**Background**
A space agency's astronomy directorate needs a free-flying wide field space telescope to survey the near-infrared sky. A second instrument will suppress a bright star's light to show faint companions. One observatory is built; the agency's own team integrates, launches and operates it.

**Goals**
- 2.4 m telescope aperture.
- Survey camera: at least 0.25 square degrees per exposure, wavelengths to 2 µm, five colour bands and slitless spectra.
- Companion instrument: images and spectra.
- Observe with the sun 60° to 120° from the line of sight.
- Turn 90° to a new field within an hour, even after one failure in the pointing drives.
- Keep equipment vibration from the optics.
- Send data while observing, to a station anywhere in the half of the sky behind the telescope.
- Keep the optics closed against dust until orbit, with the option to close them again.
- Let each instrument and bus equipment unit be exchanged on the ground without unplugging leads by hand. A later servicing craft needs something to grip on each.

**Constraints**
- Dry mass: 4,600 kg at most.
- Launch envelope: 5.0 m diameter and 11.5 m overall length, including anything beside the adapter.
- Launch adapter: 24 M12 bolts on a 2,380 mm circle.
- Launch loads: 6 g along the axis and 2 g across.
- Power: 2.5 kW in square sunlight, on a 28 V supply.
- Propellant: the launch site's hydrazine, stored at 24 bar.
- Repeatedly moving mechanisms must run in 1 g for ground tests. Items that spread once may use a support rig.
- Materials must suit vacuum and sensitive optics.
- Volume: one a year. This is a premium product; performance comes before cost, but special tooling for a single craft is hard to justify.
- The maker is a sheet-metal, machining and welding shop. It can't lay up carbon composite, and its router can't take the largest sheets.

**Design reasoning**

**What the observatory must survive and do**

Launch sets the strength: 6 g along the axis, 2 g across. Orbit sets the stiffness and temperature control. Ground testing sets most drive torques, because gravity loads a door or dish far more than a slow turn in space does.

**Separating the telescope from its shelter**

The barrel, hood, door and solar array could hang from the telescope. Their heating and movement would then strain the optics. I stand them on the bus instead, on ten bolted feet.

Inside, a welded carrier of 100 × 100 × 5 mm pillars holds the telescope and both instruments. Six spring-and-damper struts separate it from the bus and its spinning wheels.

**Three mirrors for the field**

A two-mirror telescope can correct spherical aberration and coma, but leaves astigmatism across a wide field. I put a third curved mirror in the camera.

At f/7.7 the focal length is about 7.7 × 2.4 = 18.5 m. Eighteen detectors, each 40.96 mm square, cover 30,200 mm², or about 0.29 square degrees. Star images of 4 to 8 µm rms radius are an estimate still to be tested.

**Holding the mirrors in line**

The mirrors are bought low-expansion glass. The secondary stands on six bought carbon tubes, which avoids composite work in the shop. The supporting shell and bench are aluminium, so heaters hold them near 20 °C: 300 W on the shell, 240 W on the bench, 60 W at the head and 18 W on the bipods.

Sliding guides would bring play into the ±3 mm focus travel. Six steel blades, 0.8 mm thick, guide the secondary instead. On the ground its drive lifts about 20 kg (196 N), plus about 100 N of spring force and 11 N of blade force at the end of travel. That makes about 307 N, against 350 N rated.

**A cold camera beside a warm telescope**

A radiator alone struggles at 100 K. Even a perfect black surface sheds only 5.7 W/m², so one 0.61 m² panel gives 3.5 W, against about 4 W arriving at the detectors. I use a cryocooler rated for 6 W at 100 K. Its copper strap and joints pass 1.5 W/K, so 4 W costs 2.7 K.

The camera shrinks as it cools. A cone in a seat, a cone in a groove and a pin in a slot locate it without straining it. Across 760 mm of aluminium, 73 K of cooling gives about 1.2 mm; the bolt holes allow 2 mm.

Six filters, a grism and a dark share one wheel. It uses the same bearing spindle and motor as the reaction wheels.

**The companion instrument**

The coronagraph has two deformable mirrors, a fast steering mirror and seven changers for its shutter, masks, stops, filters and camera selector. All seven use one stepper-and-disc arrangement. One camera takes images; another, behind a lenslet array and prism, takes spectra.

**Keeping sun and dust out**

The hood's long side faces the sun. From its tip to the far collar edge is about 1,950 mm forward and 2,520 mm across, so it shades the opening until the sun moves 37° forward of square.

One round door needs one continuous seal; two leaves would need another joint across the beam. The door turns 262° and lies back along the barrel, out of the light. Its honeycomb panel has 0.3 mm skins. In 1 g its moment, before adhesive and paint, is about 17.1 kg·m × 9.81 = 168 N·m, against 178 N·m rated and 310 N·m peak. The brake holds 1.5 × 160 = 240 N·m at the hinge.

**Power that fits the fairing**

The array is 5.79 m wide when spread, too wide for the 5.0 m envelope. The fixed centre alone gives 9 × 140 = 1,260 W. Two folding wings bring the total to 2,520 W.

Each wing weighs about 60 kg, with its centre 0.75 m from the hinge. Gravity makes about 440 N·m, against the hinge spring's 20 N·m, so a rig must carry it during ground deployment.

**Turning after a wheel failure**

Three wheels leave no spare, so I use four, tilted 35° from the telescope axis. Each rim stores about 0.195 kg·m² × 450 rad/s = 88 N·m·s.

I estimate the craft's inertia at 30,000 kg·m². A rate of 0.05°/s needs 26 N·m·s. On the weakest axis, three wheels give 2 × 0.287 × 88 = 51 N·m·s and 0.20 N·m. A 90° turn takes about 32 minutes.

**Pointing the data dish**

A fixed dish would make the telescope turn away to transmit. The 1.19 m dish gets endless azimuth through a slip ring, and elevation from −130° to +60°. Near +60° the arm lies beside its launch cradle, so azimuth must not turn there; negative elevations reach the same sky.

In 1 g either axis carries up to about 58 N·m: some 8.4 kg centred 0.63 m out, plus the arm. The strain wave gear is rated at 67 N·m; the motor gives 0.2 × 7 × 160 × 0.6 = 134 N·m through it. The gear sets the limit.

**Tanks for hydrazine**

Four titanium spheres have a 340 mm inside radius and 4 mm walls. At 24 bar the membrane stress is 2.4 × 342 / (2 × 4) = 103 MPa. The girth is estimated at 153 MPa, against 275 MPa yield. Rubber diaphragms feed the propellant without gravity. Insulating washers, blankets and heaters keep the tanks warm.

**What one craft asks of the shop**

Moulds and dies make little sense for one craft. Shells are laser-cut 5052 sheet, rolled and welded in segments. Frames are sawn 6061 tube, welded in jigs. Holes that must align are finished after welding. Titanium tank domes and the aluminium dish are spun over mandrels.

The array skins are too wide for the router, so their edges are broken by hand. Mirrors, detectors, gears, motors and the cryocooler are bought.

**Leads, assembly and exchange**

Six bus panels carry one main unit each. Four M10 bolts hold a panel and draw its connector home. Each instrument slides out sideways after two M12 bolts are removed, and its connector mates itself. The harness stays slack across the isolating struts. Loss of the computer's enable signal stops every motor bridge.

The bus is built first, then the wheels, carrier and telescope. The finished barrel descends over the telescope on two guide pins. Camera, coronagraph, array and antenna follow. The loaded bus panels close last.

**Check against the brief**

- Aperture: missed slightly. The mirror is 2,400 mm, but the door seat stops the beam to 2,364 mm, losing 3 % of the full-disc area on the axis and about 4 % in the camera's field, which lies 0.7° off it. The seat, the rings and neck behind it, the collar and the door's hinge must all stand wider to clear the full beam across the field, which takes a larger, heavier door.
- Field: met, about 0.29 square degrees against 0.25.
- Bands and spectra: met, with six filters and a grism. Response to 2 µm: to be tested.
- Companion images and spectra: provided; star suppression to be tested.
- Sun angle: met, with shade to 37° forward of square against 30° needed; a sun behind square can't reach the opening.
- Turning: met by estimate, 32 minutes of the 60 with one wheel lost.
- Vibration: to be tested, once what the struts pass at the wheels' 72 Hz is worked out. The cryocooler sits beyond them, on its own isolated mount, and needs the same sum.
- Data while observing: pointing met for the rear half of the sky, by endless azimuth and elevation past −90°. The link budget has to be worked out.
- Closed optics: met at the front, where the door closes again, with seal tightness to be tested. Missed at the aft end: a gap of about 20 mm round the telescope keeps it from touching the barrel, and lets dust in on the ground; so does the bench's open bore above the instruments. Slack curtains of filter cloth must close the gap and surround the light's way from the bore to the instruments, part when one slides out, and still let the air out at launch.
- Ground exchange: met for both instruments and the six panels' units; missed for the reaction wheels and the heater switch unit, which stand inside the bus and are unplugged by hand. Servicing grips: met on the camera and bus panels, missed on the coronagraph and on those inner units. The bolts are ordinary screws with threadlocker, so work in orbit would need captive ones. The wheels and switch unit need connectors that mate themselves, and they and the coronagraph need grips, for which its radiators must make room.
- Dry mass: met, 4,060 kg of 4,600 kg.
- Envelope: met, about 4.4 m diameter and 10.0 m long, within 5.0 m and 11.5 m. The dish reaches 1.13 m behind the launch ring, so the adapter must leave that side clear.
- Adapter bolts: met, 24 M12 on 2,380 mm.
- Launch loads: to be tested. Locks and mirror mounts are sized for them; the aluminium shells and frames are unproven until their stresses are worked out with the lower strength beside welds, and the isolating struts have no launch locks. Locks must hold the carrier to the bus until orbit; their size has to be worked out.
- Power: missed slightly. The array gives 2,520 W at 36 V, but the regulator's losses leave the 28 V supply slightly short of 2.5 kW, with no reserve for ageing. More efficient, dearer cells must make up both. At 30° tilt the array gives 2,180 W before those losses, against about 2,060 W of steady load. Losses above 5.5 % would drain the battery there, so the new cells must cover this tilt too. The battery carries peaks.
- Hydrazine at 24 bar: met by calculation; proof test required.
- Ground operation: met by calculation for dish and focus. The wheels are balanced, and the changers' small discs load their motors far below the rated 0.18 N·m. The six aligners that carry the secondary have no rated force yet; it must be set from their load in 1 g. Missed for the door: about 0.8 kg of adhesive and paint would use up the 6 % that its rated torque has in hand, and 9 m² of skin takes more. It needs a larger gear, motor and brake, chosen for the finished weight of the wider door.
- Vacuum cleanliness: low-outgassing seals are specified for door and filters, and vacuum grease for the ball bearings. The wheel cans' O-rings, the grommets, the door's bumper and the strain wave gears' grease still need vacuum grades; the whole craft is to be tested.
- Cost: not costed.

The model that follows doesn't have these changes yet. Its release waits for all of them.

design.py (build123d, millimetres) builds the pieces and their assembly, and ends with product, the parts list, where each made piece names the folder of its shop programs. Its other words: bodies: what moves as one, the first standing still; joins: how the copies of a body hold; joints: a tree, each at 0 in the pose drawn; stops: copies that meet at the end of a range; couples: gears, screws, belts and cables; springs: their two ends; cables: drawn only; order: each copy with the way it comes from, and how far; show: about six seconds of the product at work; stands: false if it is held, hung or bolted down; yearly: how many are made in a year; spec: the ratings, loads, sizes and flows of such a product; drives: what moves each axis; tools: tool points with their payload; balances: it walks, flies, swims or balances. Part 1 of 8:

FILE: design.py
"""All is laid out in the observatory's frame: Z runs forward from the bus's front deck toward the sky, Y to the solar array, X to the camera's side.
Clock angles run from X toward Y.
The structure bears its own weight in any attitude, and a hand; the wings are spread only in orbit, or hanging from a rig."""

from collections import namedtuple
from contextlib import contextmanager
from functools import cache
from math import asin, atan, atan2, copysign, cos, degrees, hypot, radians, sin, sqrt, tan

from build123d import *


APERTURE_R = 1200
AXIS_HEIGHT = 1850

# Materials and finishes. Barrel, hood, truss, carrier: aluminium
SHEET, BAR, STAINLESS, TITANIUM = "aluminium 5052-H32", "aluminium 6061-T6", "stainless steel 304", "titanium grade 2"
PHENOLIC, SPRING_STRIP = "phenolic laminate", "stainless spring steel 301"
DARK, SLATE, NAVY, PALE, BLACK = "#1d3557 paint", "#2f5483 paint", "#101c36 paint", "#a9d3f7 paint", "black paint"
BARE, STEEL, BROWN, FOIL = "aluminium", "stainless steel", "brown plastic", "#1d3557 plastic"
PALE_FOIL, SLATE_FOIL, BLACK_FOIL = "#a9d3f7 plastic", "#2f5483 plastic", "black plastic"
BLANKET_T, BLANKET_SLACK, HEATER_T, HEATER_CELSIUS = 2, 2, 0.5, 20
EDGE_BREAK = 0.3  # on radiators, collar lip, door rim, dish and array skins; all other cut sheet is deburred by hand before it is coated or bonded
WASHER_D, WASHER_T = 24, 10  # the insulating washers under tanks, pods and battery

# Launch locks
LOCK_D, LOCK_L, LOCK_FLANGE, LOCK_SCREW_R, LOCK_PIN, LOCK_TIP, LOCK_STROKE = 30, 60, (56, 26, 5), 20, 8, 9, 22
LOCK_LUG_H, LOCK_LUG_HEAD, LOCK_LUG_T = 47.5, 16, 10
HOLD_FOOT, HOLD_H, HOLD_CONE, RELEASE_D, RELEASE_L = (140, 4), 50, (20, 12, 12), 64, 70  # the cone: its two radii and its height

# Sections: width, height (none if round), wall (none if solid)
Section = namedtuple("Section", "w h wall")
BOX_CORNER = 4

# Bus
BUS_LENGTH, BUS_FLAT, BUS_CORNER_R = 1206, 1725, 165
FACES, CORNERS = range(30, 360, 60), range(0, 360, 60)
FRONT_DECK_T, AFT_DECK_T, DECK_HOLE_R = 10, 10, 1120
CORE_R, CORE_T, CORE_END = 1165, 6, -1790  # the central cylinder
WALL_T, STRIP_T = 5, 3
HARNESS_HOLE, HARNESS_R, HARNESS_Z = 90, 1270, -130
LAUNCH_BAND, LAUNCH_BAND_Z = (35, 50), -1715
LAUNCH_FLANGE = (50, 60)
LAUNCH_BOLTS, AFT_BLANKET_Z = 24, -1780  # M12, for the adapter and the ground's stands
PANEL_W, PANEL_SKIN, PANEL_CORE = 1796, 2, 21
PANEL_T = PANEL_CORE + 2 * PANEL_SKIN
PANEL_BOLT_U, PANEL_BOLT_END = 820, 96
PANEL_BOLTS = [(u, v * (BUS_LENGTH / 2 - PANEL_BOLT_END)) for u in (-PANEL_BOLT_U, PANEL_BOLT_U) for v in (-1, 1)]
BUSH_D, BUSH_T, BUSH_SLEEVE = 64, 10, 22
LUG_W, LUG_T = 70, 15
GRAPPLE_D, GRAPPLE_T, GRAPPLE_POST, GRAPPLE_HEAD, GRAPPLE_H = 170, 10, 40, 90, 80
LATCH_R, LATCH_ARMS, LATCH_BLOCK, ROD_D, ROD_H, ROD_SEAT = 570, (180, 60, 300), (100, 90, 76), 22, 60, 20
ROD_BOSS, LATCH_WELL = (36, 45), (8, 20)  # diameter and length; rim and depth
TARGET_V, TARGET_W, TARGET_T, TARGET_ARM, TARGET_POST, TARGET_H = 475, 70, 8, (10, 24), 12, 50
CROSS_V, CROSS = 400, (50, 10, 4)
PANEL_BLANKET_T = 1

# Barrel: stations along Z
BARREL_R, BARREL_T, RING_T = 1500, 4, 6
SKIRT_R, SKIRT_Z, AFT_RING_Z, AFT_RING_T = 1350, 1400, 1642, 8
BARREL_Z = AFT_RING_Z + AFT_RING_T
SEAM_Z, AFT_BAND_Z, FRONT_BAND_Z = 2275, 2500, 3535
SEAM_BAND, AFT_BAND, FRONT_BAND = (6, 20), (30, 60), (15, 40)
CONE_Z, NECK_Z, NECK_R, VANE_R = 3560, 4720, 1250, 1345
CONE_SEAMS, CONE_STRAP = range(45, 360, 90), (8, 25)
COLLAR_R, COLLAR_Z, HOOD_Z, SILL_Z, LIP_R = 1325, 4900, 5160, 5060, 1300
HINGE_GAP = 30  # degrees of the collar left open for the door's hinge
BEAD, BEAD_Z = (10, 25), (4935, 5100)
HOOD_R, HOOD_T, HOOD_DROOP, HOOD_SEAM, HOOD_HEEL, HOOD_STRAP = 1310, 3, 2.6, -10, -73, (6, 20)
TIP_Z, TIP_SLOPE, SCARF_Z, SCARF_SLOPE = 6590, 23, 6576, 48  # where the two cuts cross the axis

# Door
DOOR_R, DOOR_SKIN, DOOR_CORE, DOOR_RIM, DOOR_SPLICE = 1195, 0.3, 29.4, 2, 60
DOOR_T = DOOR_CORE + 2 * DOOR_SKIN
HINGE_R, HINGE_Z, DOOR_SET_BACK, DOOR_OPEN = 1275, 5170, 70, 262
DOOR_ARM_X, DOOR_ARM_T, DOOR_ARM_R, DOOR_ARM_REACH, DOOR_ARM_H = 110, 10, 48, 850, 32
DOOR_PIN, DOOR_JOURNAL, DOOR_BUSH, DOOR_BUSH_FLANGE = 20, 18, 25, (32, 3)
BRACKET_FOOT, DOOR_SEAT_R, DOOR_SEAL = (-20, 60), 1182, (10, 11)  # the shut door squeezes its seal by 1
REST_D, REST_L, REST_PAD = 40, 51, 6
DOOR_DOUBLER, DOOR_INSERT, DOOR_HEEL = (110, 780, 4), (480, 960), 15  # width and length of the plate under each arm, and of the dense core under both
DOOR_LOCKS, DOOR_LOCK_GAP, STRIKER = (30, 150), 8, (60, 80, 3)

# Truss. The array's posts, the longeron and the chord lie in one leaning plane; s is measured up that plane from the longeron
LONGERON_AT, TRUSS_LEAN, LONGERON_END = (1415, 880), 37, 3715
POST_Z = (1405, 2540, 3675)
CHORD_S, CHORD_Z = -500, (520, 3240)
BRACE_FOOT, BRACE_TOP, BRACE_SET = 120, 1015, 19
STAY_FOOT = 390
WEBS = {"Front web": [(3595, 3195)], "Long web": [(2615, 3115), (2500, 2000)], "Short web": [(1470, 1920), (115, 565)], "Rear web": [(1340, 670)]}  # longeron end, chord end
KNEE_Y, KNEE_Z, NODE_Y, NODE_Z, NODE_L, NODE_SPREAD = 665, 3675, -772, 2830, 190, 45
HANGER_Z, RAKER_Z, TIE_Z = 3150, 1962, (POST_Z[0], 2560)
KEEL_R, KEEL_CLOCK, KEEL_END, LEG_Z = 1768, -61, 2560, 2490
STRUT_TOP_R, STRUT_SPREAD, STRUT_FOOT_R, STRUT_SPLAY, LOW_STRUT_FOOT = 1425, 3, 1770, 27, (600, -1600)
MAIN, CHORD, FRAME, NODE, KNEE = Section(80, 80, 3), Section(60, 60, 3), Section(70, 45, 3), Section(140, 70, 5), Section(60, 50, 3)
BRACE, WEB, TIE, STRUT, SPACER = Section(35, None, 2), Section(50, None, 2), Section(30, None, 2), Section(60, None, 3), Section(60, 40, 3)
FOOT, FOOT_T, FOOT_SHIM, FOOT_SCREWS, FOOT_HOLE, GUIDE_PIN_D, GUIDE_PIN_L = (200, 100), 12, 3, (150, 50), 20, 14, 90
FOOT_H = FOOT_T + FOOT_SHIM
PAD = (140, 110, 8)

# Solar array
ARRAY_Y, ARRAY_Z, ARRAY_L, ARRAY_HALF, WING_W, WING_CUT = 1750, 10, 5160, 1270, 1620, 1760
ARRAY_SKIN, ARRAY_CORE, ARRAY_SPLICE, WING_GAP, WING_STOWED = 1, 28, 30, 4, 60
ARRAY_T = ARRAY_CORE + 2 * ARRAY_SKIN
WING_RIB, WING_RIB_L, WING_RIB_SET = Section(30, 20, 2), 1830, 120  # behind the cut corner's edge
CELL, CELLS, CELL_GAP, CELL_T = (138, 98), (12, 8), 3, 1.5
WING_HINGE_Z, WING_HINGE_DROP, WING_PIN, WING_FLOAT = (500, 2000, 4400), 32, 12, 8

# Antenna
BOOM_AT, BOOM = (-1010, 870), Section(80, None, 5)
ELEVATION_Z, YOKE_T, YOKE_REACH = -2830, 10, 95
ELEVATION_RANGE = [-130, 60]  # the beam reaches 40 degrees past the sun's line, and the dish stays 100 behind the launch flange
OVERRUN, YOKE_TAB = 3, (45, 70)  # elevation's hard stops lie that many degrees past its range; the two edges of the yoke's tab
ARM_LUG_R, ARM_LUG_TIPS, ARM_LUG_ROOT = 120, (20, 8), 30  # the two lugs that meet the tab, and the degrees that they span
DISH_R, DISH_DEPTH, DISH_FLAT, DISH_T, DISH_OUT, DISH_BACK = 595, 170, 75, 2, 620, 45
ARM_R, ARM_T, ARM_HEAD, HUB_RING = 80, 12, 90, (38, 60, 4)
FEED_D, FEED_L, FEED_FLANGE, FEED_HOLE = 40, 452, 90, 20
WAVEGUIDE, WAVEGUIDE_L, FEED_CONE_R, SLIP_RING_D, SLIP_RING_L, DRIVE_TAB = Section(30, None, 2), 340, 35, 22, 60, (4, 20)
AMPLIFIER, AMPLIFIER_Y, AMPLIFIER_SCREWS, ARM_LOCK, CRADLE_W, CRADLE_T = (120, 60, 35), 15, (90, 20), (520, 15), 80, 20
BOOM_PORT, BOOM_PORT_Z = 24, 150

# Thrusters, tanks and sensors
POD_X, POD_Y, POD_W, POD_WALL, POD_SCREWS, LINE_PORT, LINE_HOLE = 910, 1535, 80, 24, (60, 48), 75, 14
UPPER_POD = [(WASHER_T, 0), (284, 0), (339, 15), (339, 90), (234, 120), (WASHER_T, 130)]  # aft, outward
LOWER_POD = [(WASHER_T, 25), (334, 25), (334, 85), (264, 210), (144, 210), (WASHER_T, 150)]
UPPER_JET, LOWER_JET, SIDE_JETS = 52, 64, (170, 232)
LINE_D, JET_STUD, JET_STUB, UNION, UNION_SET = 6, 20, 50, (14, 26), 36  # the union: across flats, and length
MANIFOLD, MANIFOLD_AT, TERMINAL, TERMINAL_AT = (90, 20, 30), (201, 100), (30, 20, 14), (185, 62)
TANK_R, TANK_T, TANK_PORT, TANK_PITCH, TANK_DECK_Z = 340, 4, 20, 860, -800
TANK_BOSS_R, TANK_NECK, TANK_BOSS_H, OUTLET_FLOOR, OUTLET_HOLE, OUTLET_R = 29, 32, 16, 6, 3, 6
GIRTH_R, GIRTH_T, GIRTH_SCREW_R, GIRTH_EAR, TANK_DECK_T, TANK_BEAM = 352, 6, 368, 13, 8, Section(80, 120, 4)
GIRTH_BORE_R, DIAPHRAGM_T, DIAPHRAGM_RIB, TANK_BAR = 329, 2, 1.5, 24
BEAD_RING, BEAD_DEPTH, BEAD_SQUEEZE = (2, 70), (40, 60), 1
TANK_PORT_L, TANK_BRANCH, VALVE_L, TANK_HEATER, POD_HEATER = 30, (35, 17), 70, (25, 45), (100, 70)  # the tank's heater lies between two latitudes
SERVICE_X, SERVICE_Y, SERVICE_D, SERVICE_STUB = (200, 100, 0, -100, -200), 1500, 44, 30
WHIP_AT, SUN_SENSOR_Z = (330, -1675), -560

# Reaction wheels
WHEEL_BAYS, WHEEL_R, WHEEL_Z, WHEEL_TILT, SHELF_T, CHEEK_Y, CHEEK_L = (30, 150, 210, 330), 1430, -1010, 35, 10, 110, 360
BASE_R, BASE_T, BASE_SCREW_R, BASE_POCKET, BASE_RIB = 233, 15, 223, (80, 170, 10), 14
SEAL_BORE, SEAL_CORD, SEAL_GROOVE = 388, 3, (4, 2.3)
CAN_R, CAN_H, CAN_T, CAN_CORNER, CAN_FILLET, CAN_FLANGE_R, CAN_SCREW_R = 182, 102, 2, 16, 6, 213, 205
RIM_R, RIM_W, RIM_H, RIM_STEP, SPOKE_T, SPOKE_W, SPOKE_HUB = 175, 18, 50, 8, 5, 22, 42
TRIM_HOLES, TRIM_PLANES, TRIM_L = 8, (10, 35), 10
FEEDTHROUGH_AT, FEEDTHROUGH_D, FEEDTHROUGH_NOSE, PICKUP_AT, VENT_CLOCK = (125, 0), 20, 16, (-166, 0), 180

# Frameless motors, as sold
Motor = namedtuple("Motor", "od stack length gap_d bore rim slots poles")
MOTOR_85, MOTOR_100, MOTOR_GAP = Motor(85, 13, 24, 63, 51, 2.2, 18, 20), Motor(100, 15, 27, 75, 62, 2.5, 24, 28), 0.6
BOND = 0.05  # on the diameter of a bonded seat

# Spindle of the reaction wheels and the element wheel
BALL_BORE, BALL_OD, BALL_W = 15, 35, 11  # bearing 6202
SPINDLE_FLANGE, SPINDLE_FOOT, SPINDLE_D, SPINDLE_H, SPINDLE_SCREW_R = 130, 8, 95, 66, 56
LOWER_BEARING_Z, UPPER_BEARING_Z, SPINDLE_STACK_Z, SPINDLE_FACE = 10.5, 31.5, 51, 80
SHAFT_FLANGE, SHAFT_PILOT, SHAFT_SCREW_R, SHAFT_THREAD = 70, 25, 21, 12
WAVE_D, WAVE_L, CLAMP_RING_T, SHAFT_NUT_T = (29, 34.5), 2, 4, 6
JOURNAL, FLOATING_SEAT = BALL_BORE + 0.01, BALL_OD + 0.015  # m5 and G6

# Hollow strain wave units 25 and 32, as sold
Gear = namedtuple("Gear", "od flange pcd screw body depth bore shaft out_z out_d out_pcd in_z in_d in_pcd in_screw")
GEAR_25, GEAR_32 = Gear(115, 9, 102, 4, 90, 27.5, 29, 35, 21, 76, 57, -33.5, 42, 35.5, 3), Gear(147, 11, 132, 5, 115, 32.5, 36, 44, 25, 97, 72, -39.5, 54, 45, 4)
GEAR_RATIO, GEAR_SCREWS, INPUT_THREAD_L = 160, 12, 4.5

# Rotary actuators. Torques in N m: the lesser of the reducer's limit and what the driver's 7 A and 12 A give through it at 60 %
Actuator = namedtuple("Actuator", "prefix motor gear cup_d cup_l stack_z lead_r home rated peak brake")
GIMBAL = Actuator("", MOTOR_85, GEAR_25, 116, 88, -58, 33, 135, 67, 176, False)
DOOR_ACTUATOR = Actuator("Door ", MOTOR_100, GEAR_32, 148, 96, -66, 39.5, 225, 178, 310, True)
CUP_FLOOR, CUP_LEAD_D, HUB_WEB, HUB_TAIL, HUB_WALL, ENCODER_RIM, ENCODER_W, READER_CLOCK, SLEEVE = 8, 11, 6, 17, 3.5, 5, 6, 120, Section(25, None, 2)
READER, READER_PEG, READER_PEGS = (8, 14, 16), 3, [(4.5, -4), (4.5, 4)]
HOME_SENSOR, HOME_MAGNET, HOME_LEAD_D, HOME_LEAD_CLOCK = (10, 10, 11), (6, 3), 3.5, 160
BRAKE_D, BRAKE_L = 50, 28
MOUNT_T = 10

# Instrument carrier
CARRIER_R, CARRIER_Z, CARRIER_TOP, CAP_T, RAIL_Z = 1270, 115, 1330, 15, (155, 760, 1260)
METER_SPACER = (50, 15)  # between carrier and telescope
PILLAR, RAIL, DIAGONAL, DIAGONAL_ENDS = Section(100, 100, 5), Section(80, 80, 5), Section(60, 50, 3), (55, 510)
CAMERA_CLOCK, CORONAGRAPH_CLOCK, CLOSED_FACES = 330, 210, (30, 90, 150, 270)
FLOOR_T, FLOOR_LAP, FLOOR_BEAM_Y, BENCH_GAP = 10, 10, 70, 67
LATCH_Y, LATCH_LUG, LATCH_GUSSET, SEAT_D, SEAT_H, CONE_R, CONE_DEPTH, LATCH_L = (-380, 380), (160, 20), (120, 80, 10), 64, 40, 25, 12, 52
LATCH_PIN_X, LATCH_PIN_D, PIN_LUG, LATCH_FLOAT, LATCH_SPRING = 500, 25, (100, 20), 2, (40, 9)
TRACKER_SPREAD, TRACKER_TILT, STALK, STALK_L = 400, 33, Section(60, None, 5), 80
GUIDE_Y, GUIDE_X, GUIDE_PLAY, RUNNER, RUNNER_L, CAMERA_RUNNERS, CORONA_RUNNERS = 210, (400, 1080), 2, Section(50, 50, 5), 900, (-300, 700), (500,)
ISOLATOR_FACES, ISOLATOR_TOP, ISOLATOR_FOOT_R = (30, 150, 270), 480, 1630  # a pair on each face: their place along its rail, and their feet over the bay walls
EYE_H, EYE_W, EYE_R, CLEVIS_W, CLEVIS_T, CLEVIS_SHIM = 45, 20, 18, 56, 15, 1
DOUBLER_D, DOUBLER_T = 90, 8

# Telescope
METER_R, METER_FLANGE_R, METER_HOLE_R, METER_AFT_T, METER_FRONT_T, METER_BEAM = 1230, 1330, 304, 8, 8, Section(160, 80, 5)
METER_SHELL_T, METER_RING_Z, METER_RING_T, METER_RING_R = 5, 2260, 10, (1210, 1310)
METER_HEATER_Z, METER_HEATER_SPAN, METER_BLANKET_Z, METER_BLANKET_T, DECK_HEATER_R = (1400, 2220), 50, (1420, 2255), 5, (320, 360)
BENCH_HEATER_R, BIPOD_HEATER_L, METER_PORT_R, BLANKET_DROP = (950, 1080), 160, 600, 6
PRIMARY_Z, PRIMARY_T, PRIMARY_CURVE, PRIMARY_HOLE_R, PRIMARY_SHEET, PRIMARY_CELL, PRIMARY_RIB = 1850, 170, 5670, 330, 7, 200, 4
BIPOD_R, BIPOD_TOP, MIRROR_PAD, PRIMARY_TURN = 808, 40, (150, 15), 30  # each pad lies where three ribs meet, clear of the vents
FLEXURE_D, FLEXURE_L, FLEXURE_FLANGE, FLEXURE_SPIGOT, FLEXURE_SEAT_T = 10, 60, 4, 20, 20
BAFFLE_R, BAFFLE_END, BAFFLE_T = 310, 2600, 1.5
SPIDER_FOOT, SPIDER_TOP, ALIGNER_L = (1272, 5), (340, 50), 180  # radius and half spread
HEAD_Z, HEAD_R, HEAD_T, HEAD_BAFFLE_R, HEAD_BAFFLE_L = 4468, 385, 12, 290, 215
SECONDARY_R, SECONDARY_T, SECONDARY_CURVE, SECONDARY_SET, SECONDARY_MOUNT_R = 275, 60, 1300, 55, 160
PRIMARY_CONIC, SECONDARY_CONIC = -0.9715, -1.699
BUTTON_D, MIRROR_BLADE_L, MIRROR_BLADE, MIRROR_FLANGE, MIRROR_FOOT, BUTTON_SCREW_R = 56, 52, (2, 24), (52, 6), (20, 18), 19  # the blades under the secondary and the camera's mirrors
CELL_R, CELL_PLATE_T, CELL_DROP, FOCUS_TRAVEL = 190, 12, 41.5, 3
COLUMN_R, COLUMN_D, COLUMN_FOOT, COLUMN_L, COLLAR_T, BLADE = 110, 16, 22, 90, 4, (170, 30, 0.8)
CELL_LOCKS, CELL_LOCK_GAP = (0, 120, 240), 3
COLLIMATOR, COLLIMATOR_X, COLLIMATOR_DROP, TONGUE_X = (520, 380, 6), 635, 100, 190
COLLIMATOR_PATH = [(270, 0), (835, 0), (440, 100), (820, -120), (600, -120)]  # the chief ray: pick-off, three mirrors, fold to the coronagraph
PICK_OFF_LEAN = 4.4  # of the ray that comes from the secondary

# Wide field camera, in its own frame: X outward, Z from the underside of its bench. All but the radiator
CAMERA_PLAN, CAMERA_H, CAMERA_WALL, BULKHEAD_T = [(-370, 275), (400, 500), (1640, 500)], 930, 5, 15
CAMERA_SKIN, CAMERA_CORE, INLET = 8, 44, (1460, -320)  # the harness enters either instrument at INLET
LOWER_BEAM, WHEEL_WALL_X, WALL_PORT_D, PUPIL_D, LID_PORT, STOP_X, STOP = 400, 665, 145, 120, (310, -200), -60, (400, 284, 190)  # the stop: its width, and its window
FOLD, BACK_FOLD, TERTIARY, BACK_FOLD_NOTCH = (270, 270, 30), (305, 420, 30), (460, 580, 45), 182  # mirrors: height, width, thickness
TERTIARY_CURVE, TERTIARY_CONIC, TERTIARY_OFF_AXIS = 1626, -0.581, 298
FIELD_LEAN, TILT, FIRST_FOLD_X, LAST_FOLD_X, FOCAL_RISE = 3.2, 14.5, -206.5, 1165, 288  # the chief ray leans so from the secondary, and the tertiary turns it by TILT
MIRROR_MOUNT_R, MIRROR_SET, FOLD_PLATE, CHEEK_H = 80, 60, (190, 200), 150
ELEMENT_R, ELEMENT_T, STATION_R, STATIONS, FILTER_D, FILTER_T, DRUM_R, DRUM_H = 244, 10, 175, 8, 120, 6, 255, 110
FILTER_RING, FILTER_LIP, FILTER_POCKET, RETAINER, RETAINER_SCREW_R = 1.5, 4, (124, 8), (100, 3), (115, 225)
SENSOR_R, SCALE, DRUM_EAR_R, DRUM_EARS = 95, (24, 1.6), 272, (60, 120, 200, 340)
SHELF_W, MOSAIC, DETECTOR, DETECTOR_T, DETECTOR_PITCH, DETECTOR_ARCH = 340, (200, 300, 15), 41, 8, (48, 44), (-14, 4, 12)
COLD_POST, COLD_POST_R, SHIELD_POST_R, INSULATOR = (12, 100), 85, 150, (30, 20)
SHIELD_R, SHIELD_T, SHIELD_H, SHIELD_DROP, SHIELD_WINDOW, SHIELD_HOLE = 178, 1, 110, 60, (180, 265), 16
COOLER_Y, COOLER_H, COOLER_TABLE, COLD_STRAP, STRAP_Y, STRAP_BOW, SHIELD_NOTCH = 260, 330, (240, 160, 10), (40, 12), 130, 12, (16, 32)  # the notch: degrees, and depth
RADIATOR_FLAT, RADIATOR_W, RADIATOR_BEND, RADIATOR_T, RADIATOR_Y, RADIATOR_Z, RADIATOR_L = 1790, 548, 17.5, 6, -58, -95, 1133
RADIATOR_SEAM, CLEAT, CLEAT_Z, PIPE_X, PIPE_Z = 6, (120, 30, 15), 700, {-1: 182, 1: -115}, 320
LEAF_Z, LEAF_SPAN, LEAF_THICK, LEAF_CLEAR = (335, 1080), 120, 5, 8  # the leaves that steady the warm panels
RADIATOR_WINDOW, RADIATOR_WINDOW_Y, RADIATOR_BOSS, BOSS_X = (150, 280), 163, (50, 12), (56, -37, -150)
RADIATOR_SLOTS, RADIATOR_SLOT, RADIATOR_SLOT_X = (492, 606), (400, 10), -62

# Coronagraph, in its own frame
CORONA_PLAN, CORONA_FRAME_T, CORONA_BENCH_Z, CORONA_H, SHROUD_T = [(440, 250), (1050, 500), (1640, 500)], 15, 380, 680, 1
CORONA_SKINS, CORONA_CORE = (3, 10), 90
CORONA_BIPODS, CORONA_SPREAD = [(520, 0, 90), (1400, 430, 0), (1400, -430, 0)], (25, 170)
CORONA_RADIATOR = (330, 900, 3)
BEAM_H, MOUNT_W, MOUNT_H, MOUNT_FOOT, MOUNT_SCREWS, MOUNT_BORE, OPTIC_D, MIRROR_CELL = 70, 64, 98, (36, 8), 52, 34, 50, (56, 11)
RELAY, PRISM, PICK_OFF, DEFORMABLE, RELAY_T, PRISM_T = "Relay mirror", "Fold prism", "Pick-off prism", "Deformable mirror", 10, 30
IN_CELLS = {RELAY: RELAY_T, PRISM: PRISM_T, PICK_OFF: PRISM_T, "Steering mirror": 34, "Piston mirror": 38}
OPTIC_FACE = {**{optic: MIRROR_CELL[1] + t for optic, t in IN_CELLS.items()}, DEFORMABLE: 3, "Science camera": 50, "Wavefront camera": 20}  # from the mount to where the ray meets it
CORONA_PATH = [(PRISM, COLLIMATOR_PATH[-1]), ("Steering mirror", (1465, -255)), (RELAY, (880, -310)), ("Piston mirror", (1380, -135)), (RELAY, (945, -110)),
               (DEFORMABLE, (1515, -380)), (DEFORMABLE, (720, 225)), (RELAY, (955, -330)), (RELAY, (1070, 190)), (RELAY, (1005, -405)), (RELAY, (1460, 120)),
               (RELAY, (800, -65)), (RELAY, (1570, 230)), (RELAY, (940, 335)), ("Science camera", (1443, 376))]  # the chief ray, by eight paraboloids and a fold
SIDE_BEAMS = {"camera selector": ("Science camera", (630, 110)), "focal mask": ("Wavefront camera", (1520, 80))}  # where a changer's mirror sends light: to the spectrograph, and the star's own to the pointing loop
LENS_FOCUS, LENSLET_T, PRISM_REACH = 80, 3, 245  # the spectrograph's prism stands so far before its camera
CHANGERS = {"shutter": (1, 0, 0.1, 1), "pupil mask": (5, 9, 0.81, 1), "focal mask": (14, 10, 0.29, -1), "Lyot stop": (4, 11, 0.47, -1), "field stop": (3, 12, 0.37, -1),
            "colour filter": (13, 13, 0.25, -1), "camera selector": (3, 13, 0.52, -1)}  # stations; the ray's leg, how far along it, and on which side of it the disc turns
DISC_D, DISC_T, DISC_HUB, DISC_STATION_R, DISC_STATION_D = 96, 3, (16, 10), 39, 12

# Electronics boxes
BOX, BOX_WALL, BOX_EAR, BOX_EAR_T, BOX_POST, LID_T = (220, 120, 40), 4, 18, 6, 18, 2
BOARD, BOARD_T, BOARD_SCREWS, BOARD_Z = (160, 110), 1.6, (148, 98), 12
BOX_PORT, PORT_PITCH, PORT_Z, PLUG_PITCH, SOURCE_PITCH, PEG_SET = 34, 46, 19, 4.2, 5.7, 6.6
BRIDGES, BRIDGE_H, HEAT_POST_D, HEAT_PAD_T = [(-PORT_PITCH, -17), (0, -17)], 1.9, 16, 4  # the drive board's two bridge chips
PALLET, PALLET_V = (1200, 440, 10), 180
SWITCH_UNIT, SWITCH_AT, SWITCH_WAYS = (340, 200, 90), (0, -1500), 20

# Connectors
MATE, MATE_WAYS, WAY_PITCH, MATE_NOSE, MATE_SCREW_R, MATE_U = (280, 50, 60), 16, 16, 15, 150, 130  # each half: length, height and depth
MATE_ANGLE, MATE_DROP = Section(150, 90, 10), 117
PORT_PLATE, COUPLING, COUPLING_R, INSTRUMENT_PORT = (130, 4), (22, 30), 30, (1230, -300)


# ---------------------------------------------------------------- the lists that describe the product
PIECES, PLACES, MEMBERS, BODIES = {}, {}, {}, {"bus": []}
JOINS, JOINTS, COUPLES, SPRINGS, DRIVES, CABLES, ORDER = [], [], [], [], [], [], []
BENCHES = [ORDER]
OBSERVATORY = Location(Plane((0, 0, AXIS_HEIGHT), x_dir=(0, -1, 0), z_dir=(-1, 0, 0)))
HERE = Location()
UP, DOWN, OUT, IN, LEFT, RIGHT = (0, 0, 1), (0, 0, -1), (1, 0, 0), (-1, 0, 0), (0, 1, 0), (0, -1, 0)
ON = (Align.CENTER, Align.CENTER, Align.MIN)
UNDER = (Align.CENTER, Align.CENTER, Align.MAX)
CLEARANCE = {2.5: 2.9, 3: 3.4, 4: 4.5, 5: 5.5, 6: 6.6, 8: 9, 10: 11, 12: 13.5}
PITCH = {2.5: 0.45, 3: 0.5, 4: 0.7, 5: 0.8, 6: 1, 8: 1.25, 10: 1.5, 12: 1.75, 20: 1.5}


def made(name, material, finish, **more):
    """Lists a piece that the shop makes."""
    PIECES[name] = {"folder": name.lower().replace(" ", "_"), "material": material, "finish": finish, **more}
    return cache


def bought(name, sold_as, material=None, finish=None, grams=None, **more):
    """Lists a piece that is bought."""
    PIECES[name] = {"bought": sold_as, **{k: v for k, v in dict(material=material, finish=finish, grams=grams).items() if v}, **more}
    return cache


def tapped(d, points, z0, z1):
    return [{"male": False, "d": d, "pitch": PITCH[d], "from": [x, y, z0], "to": [x, y, z1]} for x, y in points]


def polar(r, angle, *z):
    return (r * cos(radians(angle)), r * sin(radians(angle)), *z)


def circle_of(r, count, start=0):
    return [polar(r, start + 360 * k / count) for k in range(count)]


def grid_of(dx, dy, x=0, y=0):
    return [(x + i * dx / 2, y + j * dy / 2) for i in (-1, 1) for j in (-1, 1)]


def clock(angle, z=0):
    return Pos(0, 0, z) * Rot(0, 0, angle)


def frame(origin, x, z):
    return Location(Plane(origin, x_dir=x, z_dir=z))


def point(at, p=(0, 0, 0)):
    return (at * Pos(*p)).position


def way(at, direction):
    return (point(at, direction) - at.position).normalized()


def opposite(at):
    """The place on the other side of the observatory, for a piece that is its own mirror image about its XZ plane."""
    flip = lambda v: Vector(-v.X, v.Y, v.Z)
    return frame(flip(at.position), flip(way(at, OUT)), flip(way(at, UP)))


def spot(at, p=(0, 0, 0)):
    return [round(v, 3) for v in point(OBSERVATORY * at, p)]


def heading(at, direction):
    return [round(v, 7) for v in way(OBSERVATORY * at, direction)]


def copy_of(name, at, body="bus", **joins):
    """One more copy of a piece, with the copies that it is joined to."""
    PLACES.setdefault(name, []).append(OBSERVATORY * at)
    copy = f"{name}-{len(PLACES[name])}"
    BODIES.setdefault(body, []).append(copy)
    for kind, others in joins.items():
        JOINS.extend([copy, other, kind] for other in ([others] if isinstance(others, str) else others))
    return copy


def step(copies, at, direction=UP, travel=150, path=None):
    """They come straight from direction, or along path: moves from their place outward."""
    moves = {"path": [[round(v, 3) for v in way(OBSERVATORY * at, p) * Vector(p).length] for p in path]} if path else {"from": heading(at, direction), "travel": travel}
    BENCHES[-1].append({"put": list(copies), **moves})


def put(name, at, direction=UP, travel=150, body="bus", **joins):
    """A copy and its step of assembly: it comes from direction, in its own coordinates."""
    copy = copy_of(name, at, body, **joins)
    step([copy], at, direction, travel)
    return copy


def put_round(name, at, angles, direction=UP, closed=None, **joins):
    """The segments of a ring or shell; closed names the join between neighbours."""
    copies = [put(name, at * clock(angle), direction, **joins) for angle in angles]
    if closed:
        JOINS.extend([a, b, closed] for a, b in zip(copies, copies[1:] + copies[:len(copies) > 2]))
    return copies


def wrap(name, at, **joins):
    """A blanket is wrapped round what it covers, and taped."""
    copy = copy_of(name, at, **joins)
    BENCHES[-1].append({"put": [copy], "in_place": "wound"})
    return copy


def blanket(name, square_metres, finish=FOIL):
    """It passes 2 % of what a black face radiates."""
    return bought(name, f"multilayer insulation blanket, 20 layers of film and net, sewn to shape and hemmed ({name.lower()})", "fabric", finish, round(450 * square_metres))


def heater(name, watts, control, grams):
    return bought(name, f"polyimide foil heater 28 V {watts} W with {control} and thermal fuse ({name.lower()})", "polyimide", "#c98a1e plastic", grams)


@contextmanager
def aside(name, at, direction=UP, travel=300, path=None):
    """What is put inside is built on a bench of its own, and then goes in as one."""
    BENCHES.append([])
    yield
    steps = BENCHES.pop()
    BENCHES[-1].append({"group": name, "steps": steps})
    step(["@" + name], at, direction, travel, path)


def screws(d, length, at, points, z=0, body="bus", singly=False, path=None):
    """Socket cap screws, set with vacuum-grade threadlocker, whose heads bear at height z; singly where each is reached from another side."""
    name = f"Screw M{d}x{length}"
    PIECES[name] = {"bought": f"ISO4762 M{d}x{length}"}
    copies = [copy_of(name, at * Pos(x, y, z), body) for x, y in points]
    for lot in [[copy] for copy in copies] if singly else [copies]:
        step(lot, at, UP, length + 5, path)
    return copies


def joint(name, on, at, kind="hinge", **more):
    JOINTS.append({"name": name, "type": kind, "on": on, "moves": name, "at": spot(at), "axis": heading(at, UP), **more})


Cut = namedtuple("Cut", "section length start end")


def member(name, section, a, b, face_a=None, face_b=None, across=None):
    """A sawn tube from a to b whose ends lie on faces with these normals. Lists its cut, and gives its place."""
    along = (Vector(b) - Vector(a)).normalized()
    side = Vector(across or face_a)
    plane = Plane(a, x_dir=side - along * side.dot(along), z_dir=along)
    ends = [Vector(face) if face else along for face in (face_a, face_b)]
    slopes = [tuple(round(degrees(atan(-n.dot(d) / n.dot(along))), 3) for d in (plane.x_dir, plane.y_dir)) for n in ends]
    MEMBERS.setdefault(name, Cut(section, round((Vector(b) - Vector(a)).length, 3), *slopes))
    return Location(plane)


def sawn_rod(name, d, length):
    member(name, Section(d, None, None), (0, 0, 0), (0, 0, length), across=OUT)
    return length


def mirrored(cut):
    return cut._replace(start=(cut.start[0], -cut.start[1]), end=(cut.end[0], -cut.end[1]))


# ---------------------------------------------------------------- families of shapes
def tube(cut):
    """A length of tube or rod along Z with mitred ends."""
    (w, h, wall), spare = cut.section, 3 * cut.section.w
    with BuildPart() as part:
        with BuildSketch(Plane.XY.offset(-spare)):
            if h:
                RectangleRounded(w, h, max(BOX_CORNER, wall + 1))
                RectangleRounded(w - 2 * wall, h - 2 * wall, max(BOX_CORNER - wall, 1), mode=Mode.SUBTRACT)
            else:
                Circle(w / 2)
                if wall:
                    Circle(w / 2 - wall, mode=Mode.SUBTRACT)
        extrude(amount=cut.length + 2 * spare)
        for z, (mitre, bevel), keep in ((0, cut.start, Keep.TOP), (cut.length, cut.end, Keep.BOTTOM)):
            split(bisect_by=Plane((0, 0, z), z_dir=(-tan(radians(mitre)), -tan(radians(bevel)), 1)), keep=keep)
    return part.part


def turned(profile, span=360):
    """A profile of (radius, height) points, revolved about Z."""
    with BuildPart() as part:
        with BuildSketch(Plane.XZ):
            Polygon(*profile, align=None)
        revolve(axis=Axis.Z, revolution_arc=span)
    return part.part


def arc(inner, outer, height, span):
    """Part of a ring, shell or hoop, from clock angle 0 on."""
    return turned([(inner, 0), (outer, 0), (outer, height), (inner, height)], span)


def rod(d, length):
    return arc(0, d / 2, length, 360)


def lining(line):
    """A blanket round Z that follows a line of (radius, height) points, and lies to its left."""
    points = [Vector(p) for p in line]
    normals = [(b - a).normalized().rotate(Axis.Z, 90) for a, b in zip(points, points[1:])]
    back = [p + (m + n) * BLANKET_T / (1 + m.dot(n)) for p, m, n in zip(points, normals[:1] + normals, normals + normals[-1:])]
    return turned(points + back[::-1])


def angle_bar(section, length):
    w, h, wall = section
    return outlined([(0, 0), (w, 0), (w, wall), (wall, wall), (wall, h), (0, h)], length)


def grommet(hole, wall, bore):
    """Its flange lies on z = 0, and its lip snaps behind the wall."""
    return turned(steps_of([(hole + 2, -wall - 1.5, -wall), (hole, -wall, 0), (hole + 5, 0, 3)], [(bore, -wall - 1.5, 3)]))


def holes(d, points, z=None, depth=None):
    """Drills the part in hand along Z: through, or depth down from height z (up from it, if negative)."""
    with Locations(*[(x, y, z or 0) for x, y in points]):
        if depth:
            Cylinder(d / 2, abs(depth), align=UNDER if depth > 0 else ON, mode=Mode.SUBTRACT)
        else:
            Hole(d / 2)


@cache
def make_screw(d, length):
    """ISO 4762."""
    head, key = {2.5: (4.5, 2), 3: (5.5, 2.5), 4: (7, 3), 5: (8.5, 4), 6: (10, 5), 8: (13, 6), 10: (16, 8), 12: (18, 10)}[d]
    with BuildPart() as part:
        Cylinder(head / 2, d, align=ON)
        Cylinder(d / 2, length, align=UNDER)
        with BuildSketch(Plane.XY.offset(d)):
            RegularPolygon(key / 2, 6, major_radius=False)
        extrude(amount=-d / 2, mode=Mode.SUBTRACT)
    return part.part


# ---------------------------------------------------------------- insulating washers and launch locks, all
@made("Thermal washer", PHENOLIC, BROWN)
def make_thermal_washer():
    return arc(CLEARANCE[8] / 2, WASHER_D / 2, WASHER_T, 360)  # with a stainless screw M6 it passes 0.04 W a kelvin, with M8 0.06


def put_washers(at, points):
    step([copy_of("Thermal washer", at * Pos(x, y, 0)) for x, y in points], at, UP, 30)


PIN_PULLER = "launch lock: linear actuator with a pin of 8 for 4 kN of shear, stroke 22, 200 N, latching at both ends, 28 V 15 W"
LOCK_SCREWS, LOCK_CHAMBER, LOCKS, LOCK_STOPS = [(-LOCK_SCREW_R, 0), (LOCK_SCREW_R, 0)], (-40, -6), {}, []


@bought("Lock case", PIN_PULLER, "titanium", "titanium", 190)
def make_lock_case():
    back, front = LOCK_CHAMBER
    with BuildPart() as part:
        with BuildSketch():
            SlotOverall(*LOCK_FLANGE[:2])
        extrude(amount=-LOCK_FLANGE[2])
        Cylinder(LOCK_D / 2, LOCK_L, align=UNDER)
        holes(LOCK_PIN + 0.1, [(0, 0)], 0, -front)
        holes(LOCK_PIN + 6, [(0, 0)], front, front - back)
        holes(CLEARANCE[5], LOCK_SCREWS)
    return part.part


@bought("Lock pin", PIN_PULLER, "stainless steel", "ground steel", 30)
def make_lock_pin():
    back, front = LOCK_CHAMBER
    collar = front - LOCK_STROKE
    return turned([(0, back), (LOCK_PIN / 2 + 2.9, back), (LOCK_PIN / 2 + 2.9, collar), (LOCK_PIN / 2, collar), (LOCK_PIN / 2, LOCK_TIP - 3), (LOCK_PIN / 2 - 1.5, LOCK_TIP), (0, LOCK_TIP)])


@made("Lock lug", BAR, BLACK)
def make_lock_lug():
    """The lock is screwed to its back, and the pin runs through it; its foot lies at y = LOCK_LUG_H."""
    with BuildPart() as part:
        with BuildSketch() as outline:
            with Locations((0, -LOCK_LUG_HEAD)):
                Rectangle(LOCK_FLANGE[0], LOCK_LUG_HEAD + LOCK_LUG_H, align=(Align.CENTER, Align.MIN))
            fillet(outline.vertices().group_by(Axis.Y)[0], 8)
        extrude(amount=LOCK_LUG_T)
        holes(LOCK_PIN + 0.2, [(0, 0)])
        holes(5, LOCK_SCREWS)
    return part.part


def put_lock(name, at, path=None):
    unit = [copy_of("Lock case", at), copy_of("Lock pin", at, name)]
    step(unit, at, DOWN, 20, path)
    screws(5, 14, at * Rot(180, 0, 0), LOCK_SCREWS, LOCK_FLANGE[2])
    joint(name, "bus", at, "slide", range=[0, LOCK_STROKE])
    DRIVES.append({"joint": name, "by": unit, "rated": 200, "peak": 200, "speed": 5})
    LOCK_STOPS.extend({"joint": name, "at": end, "between": unit} for end in (0, LOCK_STROKE))
    LOCKS[name] = at


# ---------------------------------------------------------------- motor, spindle and rotary actuator, all
FRAMELESS = "frameless torque motor {0.od} x {0.stack}, bore {0.bore}, Hall sensors, 28 V, wound for {1} N m/A"
MOTOR, SLOW_MOTOR, DOOR_MOTOR = FRAMELESS.format(MOTOR_85, 0.05), FRAMELESS.format(MOTOR_85, 0.2), FRAMELESS.format(MOTOR_100, 0.27)
REDUCER, DOOR_REDUCER = "strain wave reducer, hollow unit 25, 160 to 1, 67 N m, bore 29", "strain wave reducer, high-torque hollow unit 32, 160 to 1, 178 N m, bore 36"
ENCODER, DOOR_ENCODER = [f"optical encoder ring, bore {motor.bore}, 8192 lines with index" for motor in (MOTOR_85, MOTOR_100)]
SLIP_RING = "slip ring capsule 22 mm, 14 power and 26 signal ways, with rotary RF joint and drive tab"
DOOR_BRAKE = "spring-applied brake 50 mm, 1.5 N m, released by 28 V 8 W"
MOTOR_TORQUE, MOTOR_PEAK, WHEEL_RPM = 0.35, 0.6, 4300  # N m at the driver's 7 A and 12 A; at full speed the motor makes 22.5 of the 28 V
ROTOR_SPARE = 2  # the magnets stand out of the stack at both ends
SPINDLE_SCREWS, SHAFT_SCREWS = circle_of(SPINDLE_SCREW_R, 4, 45), circle_of(SHAFT_SCREW_R, 4, 45)


def eased(profile, edge=0.5):
    """A turned profile with its outside corners chamfered."""
    points, out = [Vector(p) for p in profile], []
    for before, p, after in zip(points[-1:] + points, points, points[1:] + points[:1]):
        a, b = (p - before).normalized(), (after - p).normalized()
        square = a.cross(b).Z > 0.99 and p.X > 0 and min((p - before).length, (after - p).length) > 3 * edge
        out += [p - a * edge, p + b * edge] if square else [p]
    return [(round(p.X, 4), round(p.Y, 4)) for p in out]


def steps_of(outside, inside=None):
    """A turned profile from rows (diameter, from, to), rising along Z; inside lists the bores likewise."""

    def side(rows):
        return [(d / 2, z) for d, *ends in rows for z in ends]

    return eased(side(outside) + side(inside or [(0, outside[0][1], outside[-1][2])])[::-1])


def motor_stack(motor):
    with BuildPart() as part:
        Cylinder(motor.od / 2, motor.stack, align=ON)
        Hole(motor.gap_d / 2)
        with PolarLocations(motor.gap_d / 2, motor.slots):
            Box(2.4, 1.2, motor.stack, align=ON, mode=Mode.SUBTRACT)
    return part.part


def motor_windings(motor):
    tall = (motor.length - motor.stack) / 2
    with BuildPart() as part:
        with Locations((0, 0, -tall), (0, 0, motor.stack)):
            Cylinder(motor.od / 2 - motor.rim - 0.3, tall, align=ON)
        Hole(motor.gap_d / 2 + 1.3)
        for z in (-tall, motor.stack + tall):
            with Locations((0, 0, z)), PolarLocations((motor.od + motor.gap_d) / 4, motor.slots):
                Box(14, 1, tall * 1.5, mode=Mode.SUBTRACT)
    return part.part


def motor_rotor(motor):
    with BuildPart() as part:
        Cylinder(motor.gap_d / 2 - MOTOR_GAP, motor.stack + 2 * ROTOR_SPARE, align=ON)
        Hole(motor.bore / 2)
        with PolarLocations(motor.gap_d / 2 - MOTOR_GAP, motor.poles):
            Box(5, 0.5, motor.stack + 2 * ROTOR_SPARE, align=ON, mode=Mode.SUBTRACT)
    return part.part

@bought("Motor stack", MOTOR, "laminated silicon steel", "steel", 165)
def make_motor_stack():
    return motor_stack(MOTOR_85)


@bought("Motor windings", MOTOR, "copper, potted", "copper", 170)
def make_motor_windings():
    return motor_windings(MOTOR_85)


@bought("Motor rotor", MOTOR, "steel ring with neodymium magnets", "nickel", 120)
def make_motor_rotor():
    return motor_rotor(MOTOR_85)


@bought("Slow motor stack", SLOW_MOTOR, "laminated silicon steel", "steel", 165)
def make_slow_motor_stack():
    return motor_stack(MOTOR_85)


@bought("Slow motor windings", SLOW_MOTOR, "copper, potted", "copper", 170)
def make_slow_motor_windings():
    return motor_windings(MOTOR_85)


@bought("Slow motor rotor", SLOW_MOTOR, "steel ring with neodymium magnets", "nickel", 120)
def make_slow_motor_rotor():
    return motor_rotor(MOTOR_85)


@bought("Door slow motor stack", DOOR_MOTOR, "laminated silicon steel", "steel", 255)
def make_door_slow_motor_stack():
    return motor_stack(MOTOR_100)


@bought("Door slow motor windings", DOOR_MOTOR, "copper, potted", "copper", 250)
def make_door_slow_motor_windings():
    return motor_windings(MOTOR_100)


@bought("Door slow motor rotor", DOOR_MOTOR, "steel ring with neodymium magnets", "nickel", 177)
def make_door_slow_motor_rotor():
    return motor_rotor(MOTOR_100)


def put_stator(at, seat, body, motor="Motor"):
    stack = copy_of(f"{motor} stack", at, body, glue=seat)
    windings = copy_of(f"{motor} windings", at, body)
    step([stack, windings], at, UP, 80)
    return stack


BALL_BEARING = "ball bearing 6202, 15 x 35 x 11, class P4, stainless, shielded, with perfluoropolyether vacuum grease for 200 to 370 K"


@bought("Bearing inner", BALL_BEARING, "stainless bearing steel", "bright steel", 15)
def make_bearing_inner():
    return turned(steps_of([(21.4, 0, 3.5), (19.4, 3.5, BALL_W - 3.5), (21.4, BALL_W - 3.5, BALL_W)], [(BALL_BORE, 0, BALL_W)]))


@bought("Bearing outer", BALL_BEARING, "stainless bearing steel", "bright steel", 30)
def make_bearing_outer():
    half = [(9.8, 3.55), (10.8, 3.55), (10.8, 0.3), (14.5, 0.3), (14.5, 0), (BALL_OD / 2, 0)]
    return turned(half + [(r, BALL_W - z) for r, z in half[::-1]])


def hexagon(flats, height, bore):
    with BuildPart() as part:
        with BuildSketch():
            RegularPolygon(flats / 2, 6, major_radius=False)
        extrude(amount=height)
        Hole(bore / 2)
    return part.part


@bought("Wave spring", "bearing preload wave spring 29 x 34.5, 3.5 high when free, 150 N at 2, solid at 1.8", "stainless spring steel", STEEL, 3)
def make_wave_spring():
    return arc(WAVE_D[0] / 2, WAVE_D[1] / 2, WAVE_L, 360)


@bought("Shaft nut", "all-metal self-locking thin nut M12", "stainless steel", STEEL, 9, threads=tapped(12, [(0, 0)], 0, SHAFT_NUT_T))
def make_shaft_nut():
    return hexagon(18, SHAFT_NUT_T, 12)


UPPER_SHOULDER, WAVE_Z = UPPER_BEARING_Z + BALL_W, LOWER_BEARING_Z + BALL_W
SPINDLE_ROTOR_TOP = SPINDLE_STACK_Z + MOTOR_85.stack + ROTOR_SPARE
SPINDLE_HOUSING = steps_of([(SPINDLE_FLANGE, 0, SPINDLE_FOOT), (SPINDLE_D, SPINDLE_FOOT, SPINDLE_H)],
                           [(FLOATING_SEAT, 0, WAVE_Z + WAVE_L), (WAVE_D[0], WAVE_Z + WAVE_L, UPPER_BEARING_Z), (BALL_OD + BOND, UPPER_BEARING_Z, UPPER_SHOULDER),
                            (MOTOR_85.od - 2 * MOTOR_85.rim, UPPER_SHOULDER, SPINDLE_STACK_Z), (MOTOR_85.od + BOND, SPINDLE_STACK_Z, SPINDLE_H)])
BEARING_SPACER = steps_of([(20, WAVE_Z, UPPER_BEARING_Z)], [(BALL_BORE + 0.1, WAVE_Z, UPPER_BEARING_Z)])
SHAFT_END, SHAFT_STEP, CLAMP_RING_Z = 0.5, LOWER_BEARING_Z + 0.5, LOWER_BEARING_Z - CLAMP_RING_T


def shaft_profile(journal=JOURNAL):
    return steps_of([(SHAFT_THREAD, SHAFT_END, SHAFT_STEP), (journal, SHAFT_STEP, UPPER_SHOULDER), (20, UPPER_SHOULDER, UPPER_SHOULDER + 4),
                     (MOTOR_85.bore - BOND, UPPER_SHOULDER + 4, SPINDLE_ROTOR_TOP), (MOTOR_85.bore + 5, SPINDLE_ROTOR_TOP, SPINDLE_FACE - 8),
                     (SHAFT_FLANGE, SPINDLE_FACE - 8, SPINDLE_FACE), (SHAFT_PILOT - 0.02, SPINDLE_FACE, SPINDLE_FACE + 4)])


@made("Spindle housing", TITANIUM, "titanium")
def make_spindle_housing():
    """It shrinks as the bearings do, so that the floating ring still slides in the cold camera."""
    with BuildPart() as part:
        add(turned(SPINDLE_HOUSING))
        holes(CLEARANCE[5], SPINDLE_SCREWS)
    return part.part


@made("Bearing spacer", "stainless steel 303", STEEL)
def make_bearing_spacer():
    return turned(BEARING_SPACER)


@made("Clamp ring", STAINLESS, STEEL)
def make_clamp_ring():
    return arc(SHAFT_THREAD / 2 + 0.1, 10, CLAMP_RING_T, 360)


@made("Spindle shaft", "stainless steel 303", STEEL)
def make_spindle_shaft():
    with BuildPart() as part:
        add(turned(shaft_profile()))
        holes(5, SHAFT_SCREWS, SPINDLE_FACE, 12)
    return part.part


def build_spindle(name, at):
    """A direct drive in a back-to-back pair of bearings. Both inner rings are pressed on the ground journal, and the nut clamps them through the spacer.
    The upper outer ring is bonded on its shoulder; the lower one floats, and the spring on it loads the balls."""
    def bearing(z, direction, **joins):
        outer, inner = copy_of("Bearing outer", at * Pos(0, 0, z), **joins), copy_of("Bearing inner", at * Pos(0, 0, z), name)
        step([outer, inner], at, direction, 60)
        return inner

    with aside(f"{name} spindle", at, UP, 120):
        housing = put("Spindle housing", at)
        upper = bearing(UPPER_BEARING_Z, UP, glue=housing)
        stack = put_stator(at * Pos(0, 0, SPINDLE_STACK_Z), housing, "bus")
        with aside(f"{name} shaft", at, UP, 90):
            shaft = put("Spindle shaft", at, body=name, press=upper)
            rotor = put("Motor rotor", at * Pos(0, 0, SPINDLE_STACK_Z - ROTOR_SPARE), DOWN, 70, name, glue=shaft)
        put("Bearing spacer", at, DOWN, 60, name)
        put("Wave spring", at * Pos(0, 0, WAVE_Z), DOWN, 40)
        JOINS.append([shaft, bearing(LOWER_BEARING_Z, DOWN), "press"])
        put("Clamp ring", at * Pos(0, 0, CLAMP_RING_Z), DOWN, 30, name)
        put("Shaft nut", at * Pos(0, 0, CLAMP_RING_Z - SHAFT_NUT_T), DOWN, 30, name)
    screws(5, 14, at, SPINDLE_SCREWS, SPINDLE_FOOT, singly=True)
    joint(name, "bus", at)
    return [stack, rotor]


def flange_screws(gear):
    return circle_of(gear.pcd / 2, GEAR_SCREWS)


def output_screws(gear):
    return circle_of(gear.out_pcd / 2, GEAR_SCREWS)


def input_screws(gear):
    return circle_of(gear.in_pcd / 2, 6)


def cup_screws(gear):
    return circle_of(gear.pcd / 2, 4, 45)


def reducer_case(gear):
    with BuildPart() as part:
        add(turned(steps_of([(gear.body, -gear.depth, 0), (gear.od, 0, gear.flange), (gear.body, gear.flange, gear.out_z - 1)], [(gear.shaft + 0.9, -gear.depth, 2), (gear.out_d + 0.9, 2, gear.out_z - 1)])))
        holes(CLEARANCE[gear.screw], flange_screws(gear))
    return part.part


def reducer_output(gear):
    with BuildPart() as part:
        add(turned(steps_of([(gear.out_d, 2.3, gear.out_z)], [(gear.shaft + 0.9, 2.3, gear.out_z)])))
        holes(gear.screw, output_screws(gear), gear.out_z, 1.5 * gear.screw)
    return part.part


def reducer_input(gear):
    with BuildPart() as part:
        add(turned(steps_of([(gear.in_d, gear.in_z, -gear.depth - 0.4), (gear.shaft, -gear.depth - 0.4, gear.out_z - 1)], [(gear.bore, gear.in_z, gear.out_z - 1)])))
        holes(gear.in_screw, input_screws(gear), gear.in_z, -INPUT_THREAD_L)
    return part.part


def output_threads(gear):
    return tapped(gear.screw, output_screws(gear), gear.out_z, gear.out_z - 1.5 * gear.screw)


def input_threads(gear):
    return tapped(gear.in_screw, input_screws(gear), gear.in_z, gear.in_z + INPUT_THREAD_L)


@bought("Reducer case", REDUCER, "alloy steel", "grey steel", 1428)
def make_reducer_case():
    return reducer_case(GEAR_25)


@bought("Reducer output", REDUCER, "bearing steel", "bright steel", 420, threads=output_threads(GEAR_25))
def make_reducer_output():
    return reducer_output(GEAR_25)


@bought("Reducer input", REDUCER, "alloy steel", "bright steel", 200, threads=input_threads(GEAR_25))
def make_reducer_input():
    return reducer_input(GEAR_25)


@bought("Door reducer case", DOOR_REDUCER, "alloy steel", "grey steel", 3060)
def make_door_reducer_case():
    return reducer_case(GEAR_32)


@bought("Door reducer output", DOOR_REDUCER, "bearing steel", "bright steel", 900, threads=output_threads(GEAR_32))
def make_door_reducer_output():
    return reducer_output(GEAR_32)


@bought("Door reducer input", DOOR_REDUCER, "alloy steel", "bright steel", 400, threads=input_threads(GEAR_32))
def make_door_reducer_input():
    return reducer_input(GEAR_32)


def cup_profile(size):
    motor, gear, floor = size.motor, size.gear, CUP_FLOOR - size.cup_l
    return steps_of([(size.cup_d, -size.cup_l, 0)], [(SLEEVE.w + BOND, -size.cup_l, floor), (motor.od - 2 * motor.rim, floor, size.stack_z),
                                                     (motor.od + BOND, size.stack_z, -gear.depth - 1.5), (gear.body + 0.03, -gear.depth - 1.5, 0)])


def hub_profile(size):
    motor, gear = size.motor, size.gear
    tail, shoulder, web = size.stack_z - HUB_TAIL, size.stack_z + motor.stack + ROTOR_SPARE, gear.in_z - HUB_WEB
    return steps_of([(motor.bore - BOND, tail, shoulder), (motor.bore + 5, shoulder, gear.in_z + 3)], [(motor.bore - 2 * HUB_WALL, tail, web), (gear.bore, web, gear.in_z), (gear.in_d + 0.03, gear.in_z, gear.in_z + 3)])


def actuator_cup(size):
    with BuildPart() as part:
        add(turned(cup_profile(size)))
        holes(size.gear.screw, flange_screws(size.gear), 0, size.gear.flange + 2)
        holes(5, cup_screws(size.gear), -size.cup_l, -14)
        holes(CUP_LEAD_D, [(-size.lead_r, 0)], -size.cup_l, -CUP_FLOOR)  # the leads leave here
        holes(READER_PEG, on_deck(reader_place(size), READER_PEGS), -size.cup_l, -CUP_FLOOR)
        with Locations(clock(HOME_LEAD_CLOCK) * frame((size.cup_d / 2, 0, CUP_FLOOR - size.cup_l + 5), UP, OUT)):
            Cylinder(HOME_LEAD_D / 2, size.cup_d / 2 - size.lead_r, align=UNDER, mode=Mode.SUBTRACT)
    return part.part


def rotor_hub(size):
    with BuildPart() as part:
        add(turned(hub_profile(size)))
        holes(CLEARANCE[size.gear.in_screw], input_screws(size.gear))
    return part.part


def encoder_ring(motor):
    return arc(motor.bore / 2, motor.bore / 2 + ENCODER_RIM, ENCODER_W, 360)


@made("Actuator cup", TITANIUM, "titanium")
def make_actuator_cup():
    return actuator_cup(GIMBAL)


@made("Door actuator cup", TITANIUM, DARK)
def make_door_actuator_cup():
    return actuator_cup(DOOR_ACTUATOR)


@made("Rotor hub", BAR, BARE)
def make_rotor_hub():
    return rotor_hub(GIMBAL)


@made("Door rotor hub", BAR, BARE)
def make_door_rotor_hub():
    return rotor_hub(DOOR_ACTUATOR)


SLEEVE_PLACE = member("Cable sleeve", SLEEVE, (0, 0, -GIMBAL.cup_l), (0, 0, GEAR_25.out_z - 1), across=OUT)


@made("Cable sleeve", BAR, BARE)
def make_cable_sleeve():
    with BuildPart() as part:
        add(tube(MEMBERS["Cable sleeve"]))
        holes(SLIP_RING_D, [(0, 0)], MEMBERS["Cable sleeve"].length, SLIP_RING_L + 2)  # reamed for the slip ring
    return part.part


@bought("Encoder ring", ENCODER, "stainless steel", "bright steel", 40)
def make_encoder_ring():
    return encoder_ring(MOTOR_85)


@bought("Door encoder ring", DOOR_ENCODER, "stainless steel", "bright steel", 50)
def make_door_encoder_ring():
    return encoder_ring(MOTOR_100)


@bought("Encoder reader", "optical encoder readhead 3.3 V with two locating pegs, for a gap of 0.5", "aluminium", "black plastic", 6)
def make_encoder_reader():
    with BuildPart() as part:
        with Locations((0.5, 0, 0)):
            Box(*READER, align=(Align.MIN, Align.CENTER, Align.MIN))
        with Locations(*READER_PEGS):
            Cylinder(READER_PEG / 2 - 0.01, CUP_FLOOR - 2, align=UNDER)
    return part.part


@bought("Home sensor", "Hall home switch 3.3 V", "aluminium", "black plastic", 3)
def make_home_sensor():
    with BuildPart() as part:
        Box(*HOME_SENSOR, align=ON)
    return part.part


@bought("Home magnet", "samarium cobalt disc magnet 6 x 3", "samarium cobalt", "nickel", 0.7)
def make_home_magnet():
    return rod(*HOME_MAGNET)


@bought("Door brake", DOOR_BRAKE, "steel", "grey steel", 300)
def make_door_brake():
    return turned(steps_of([(SLEEVE.w, -CUP_FLOOR, 0), (BRAKE_D, 0, BRAKE_L)]))


@bought("Door brake disc", DOOR_BRAKE, "steel", "bright steel", 60)
def make_door_brake_disc():
    return turned(steps_of([(MOTOR_100.bore - 2 * HUB_WALL - BOND, BRAKE_L + 0.3, BRAKE_L + 4.3)]))


def home_at(size, turn=0):
    """Between two screws of the reducer's flange. The magnet over it says which of the encoder's 160 index marks is the output's zero."""
    return polar((size.gear.od + size.gear.body) / 4, size.home - turn)


def put_home_magnet(at, size, plate, body):
    put("Home magnet", at * Pos(*home_at(size), size.gear.out_z), UP, 30, body, glue=plate)


def reader_place(size):
    return clock(READER_CLOCK, CUP_FLOOR - size.cup_l) * Pos(size.motor.bore / 2 + ENCODER_RIM, 0, 0)
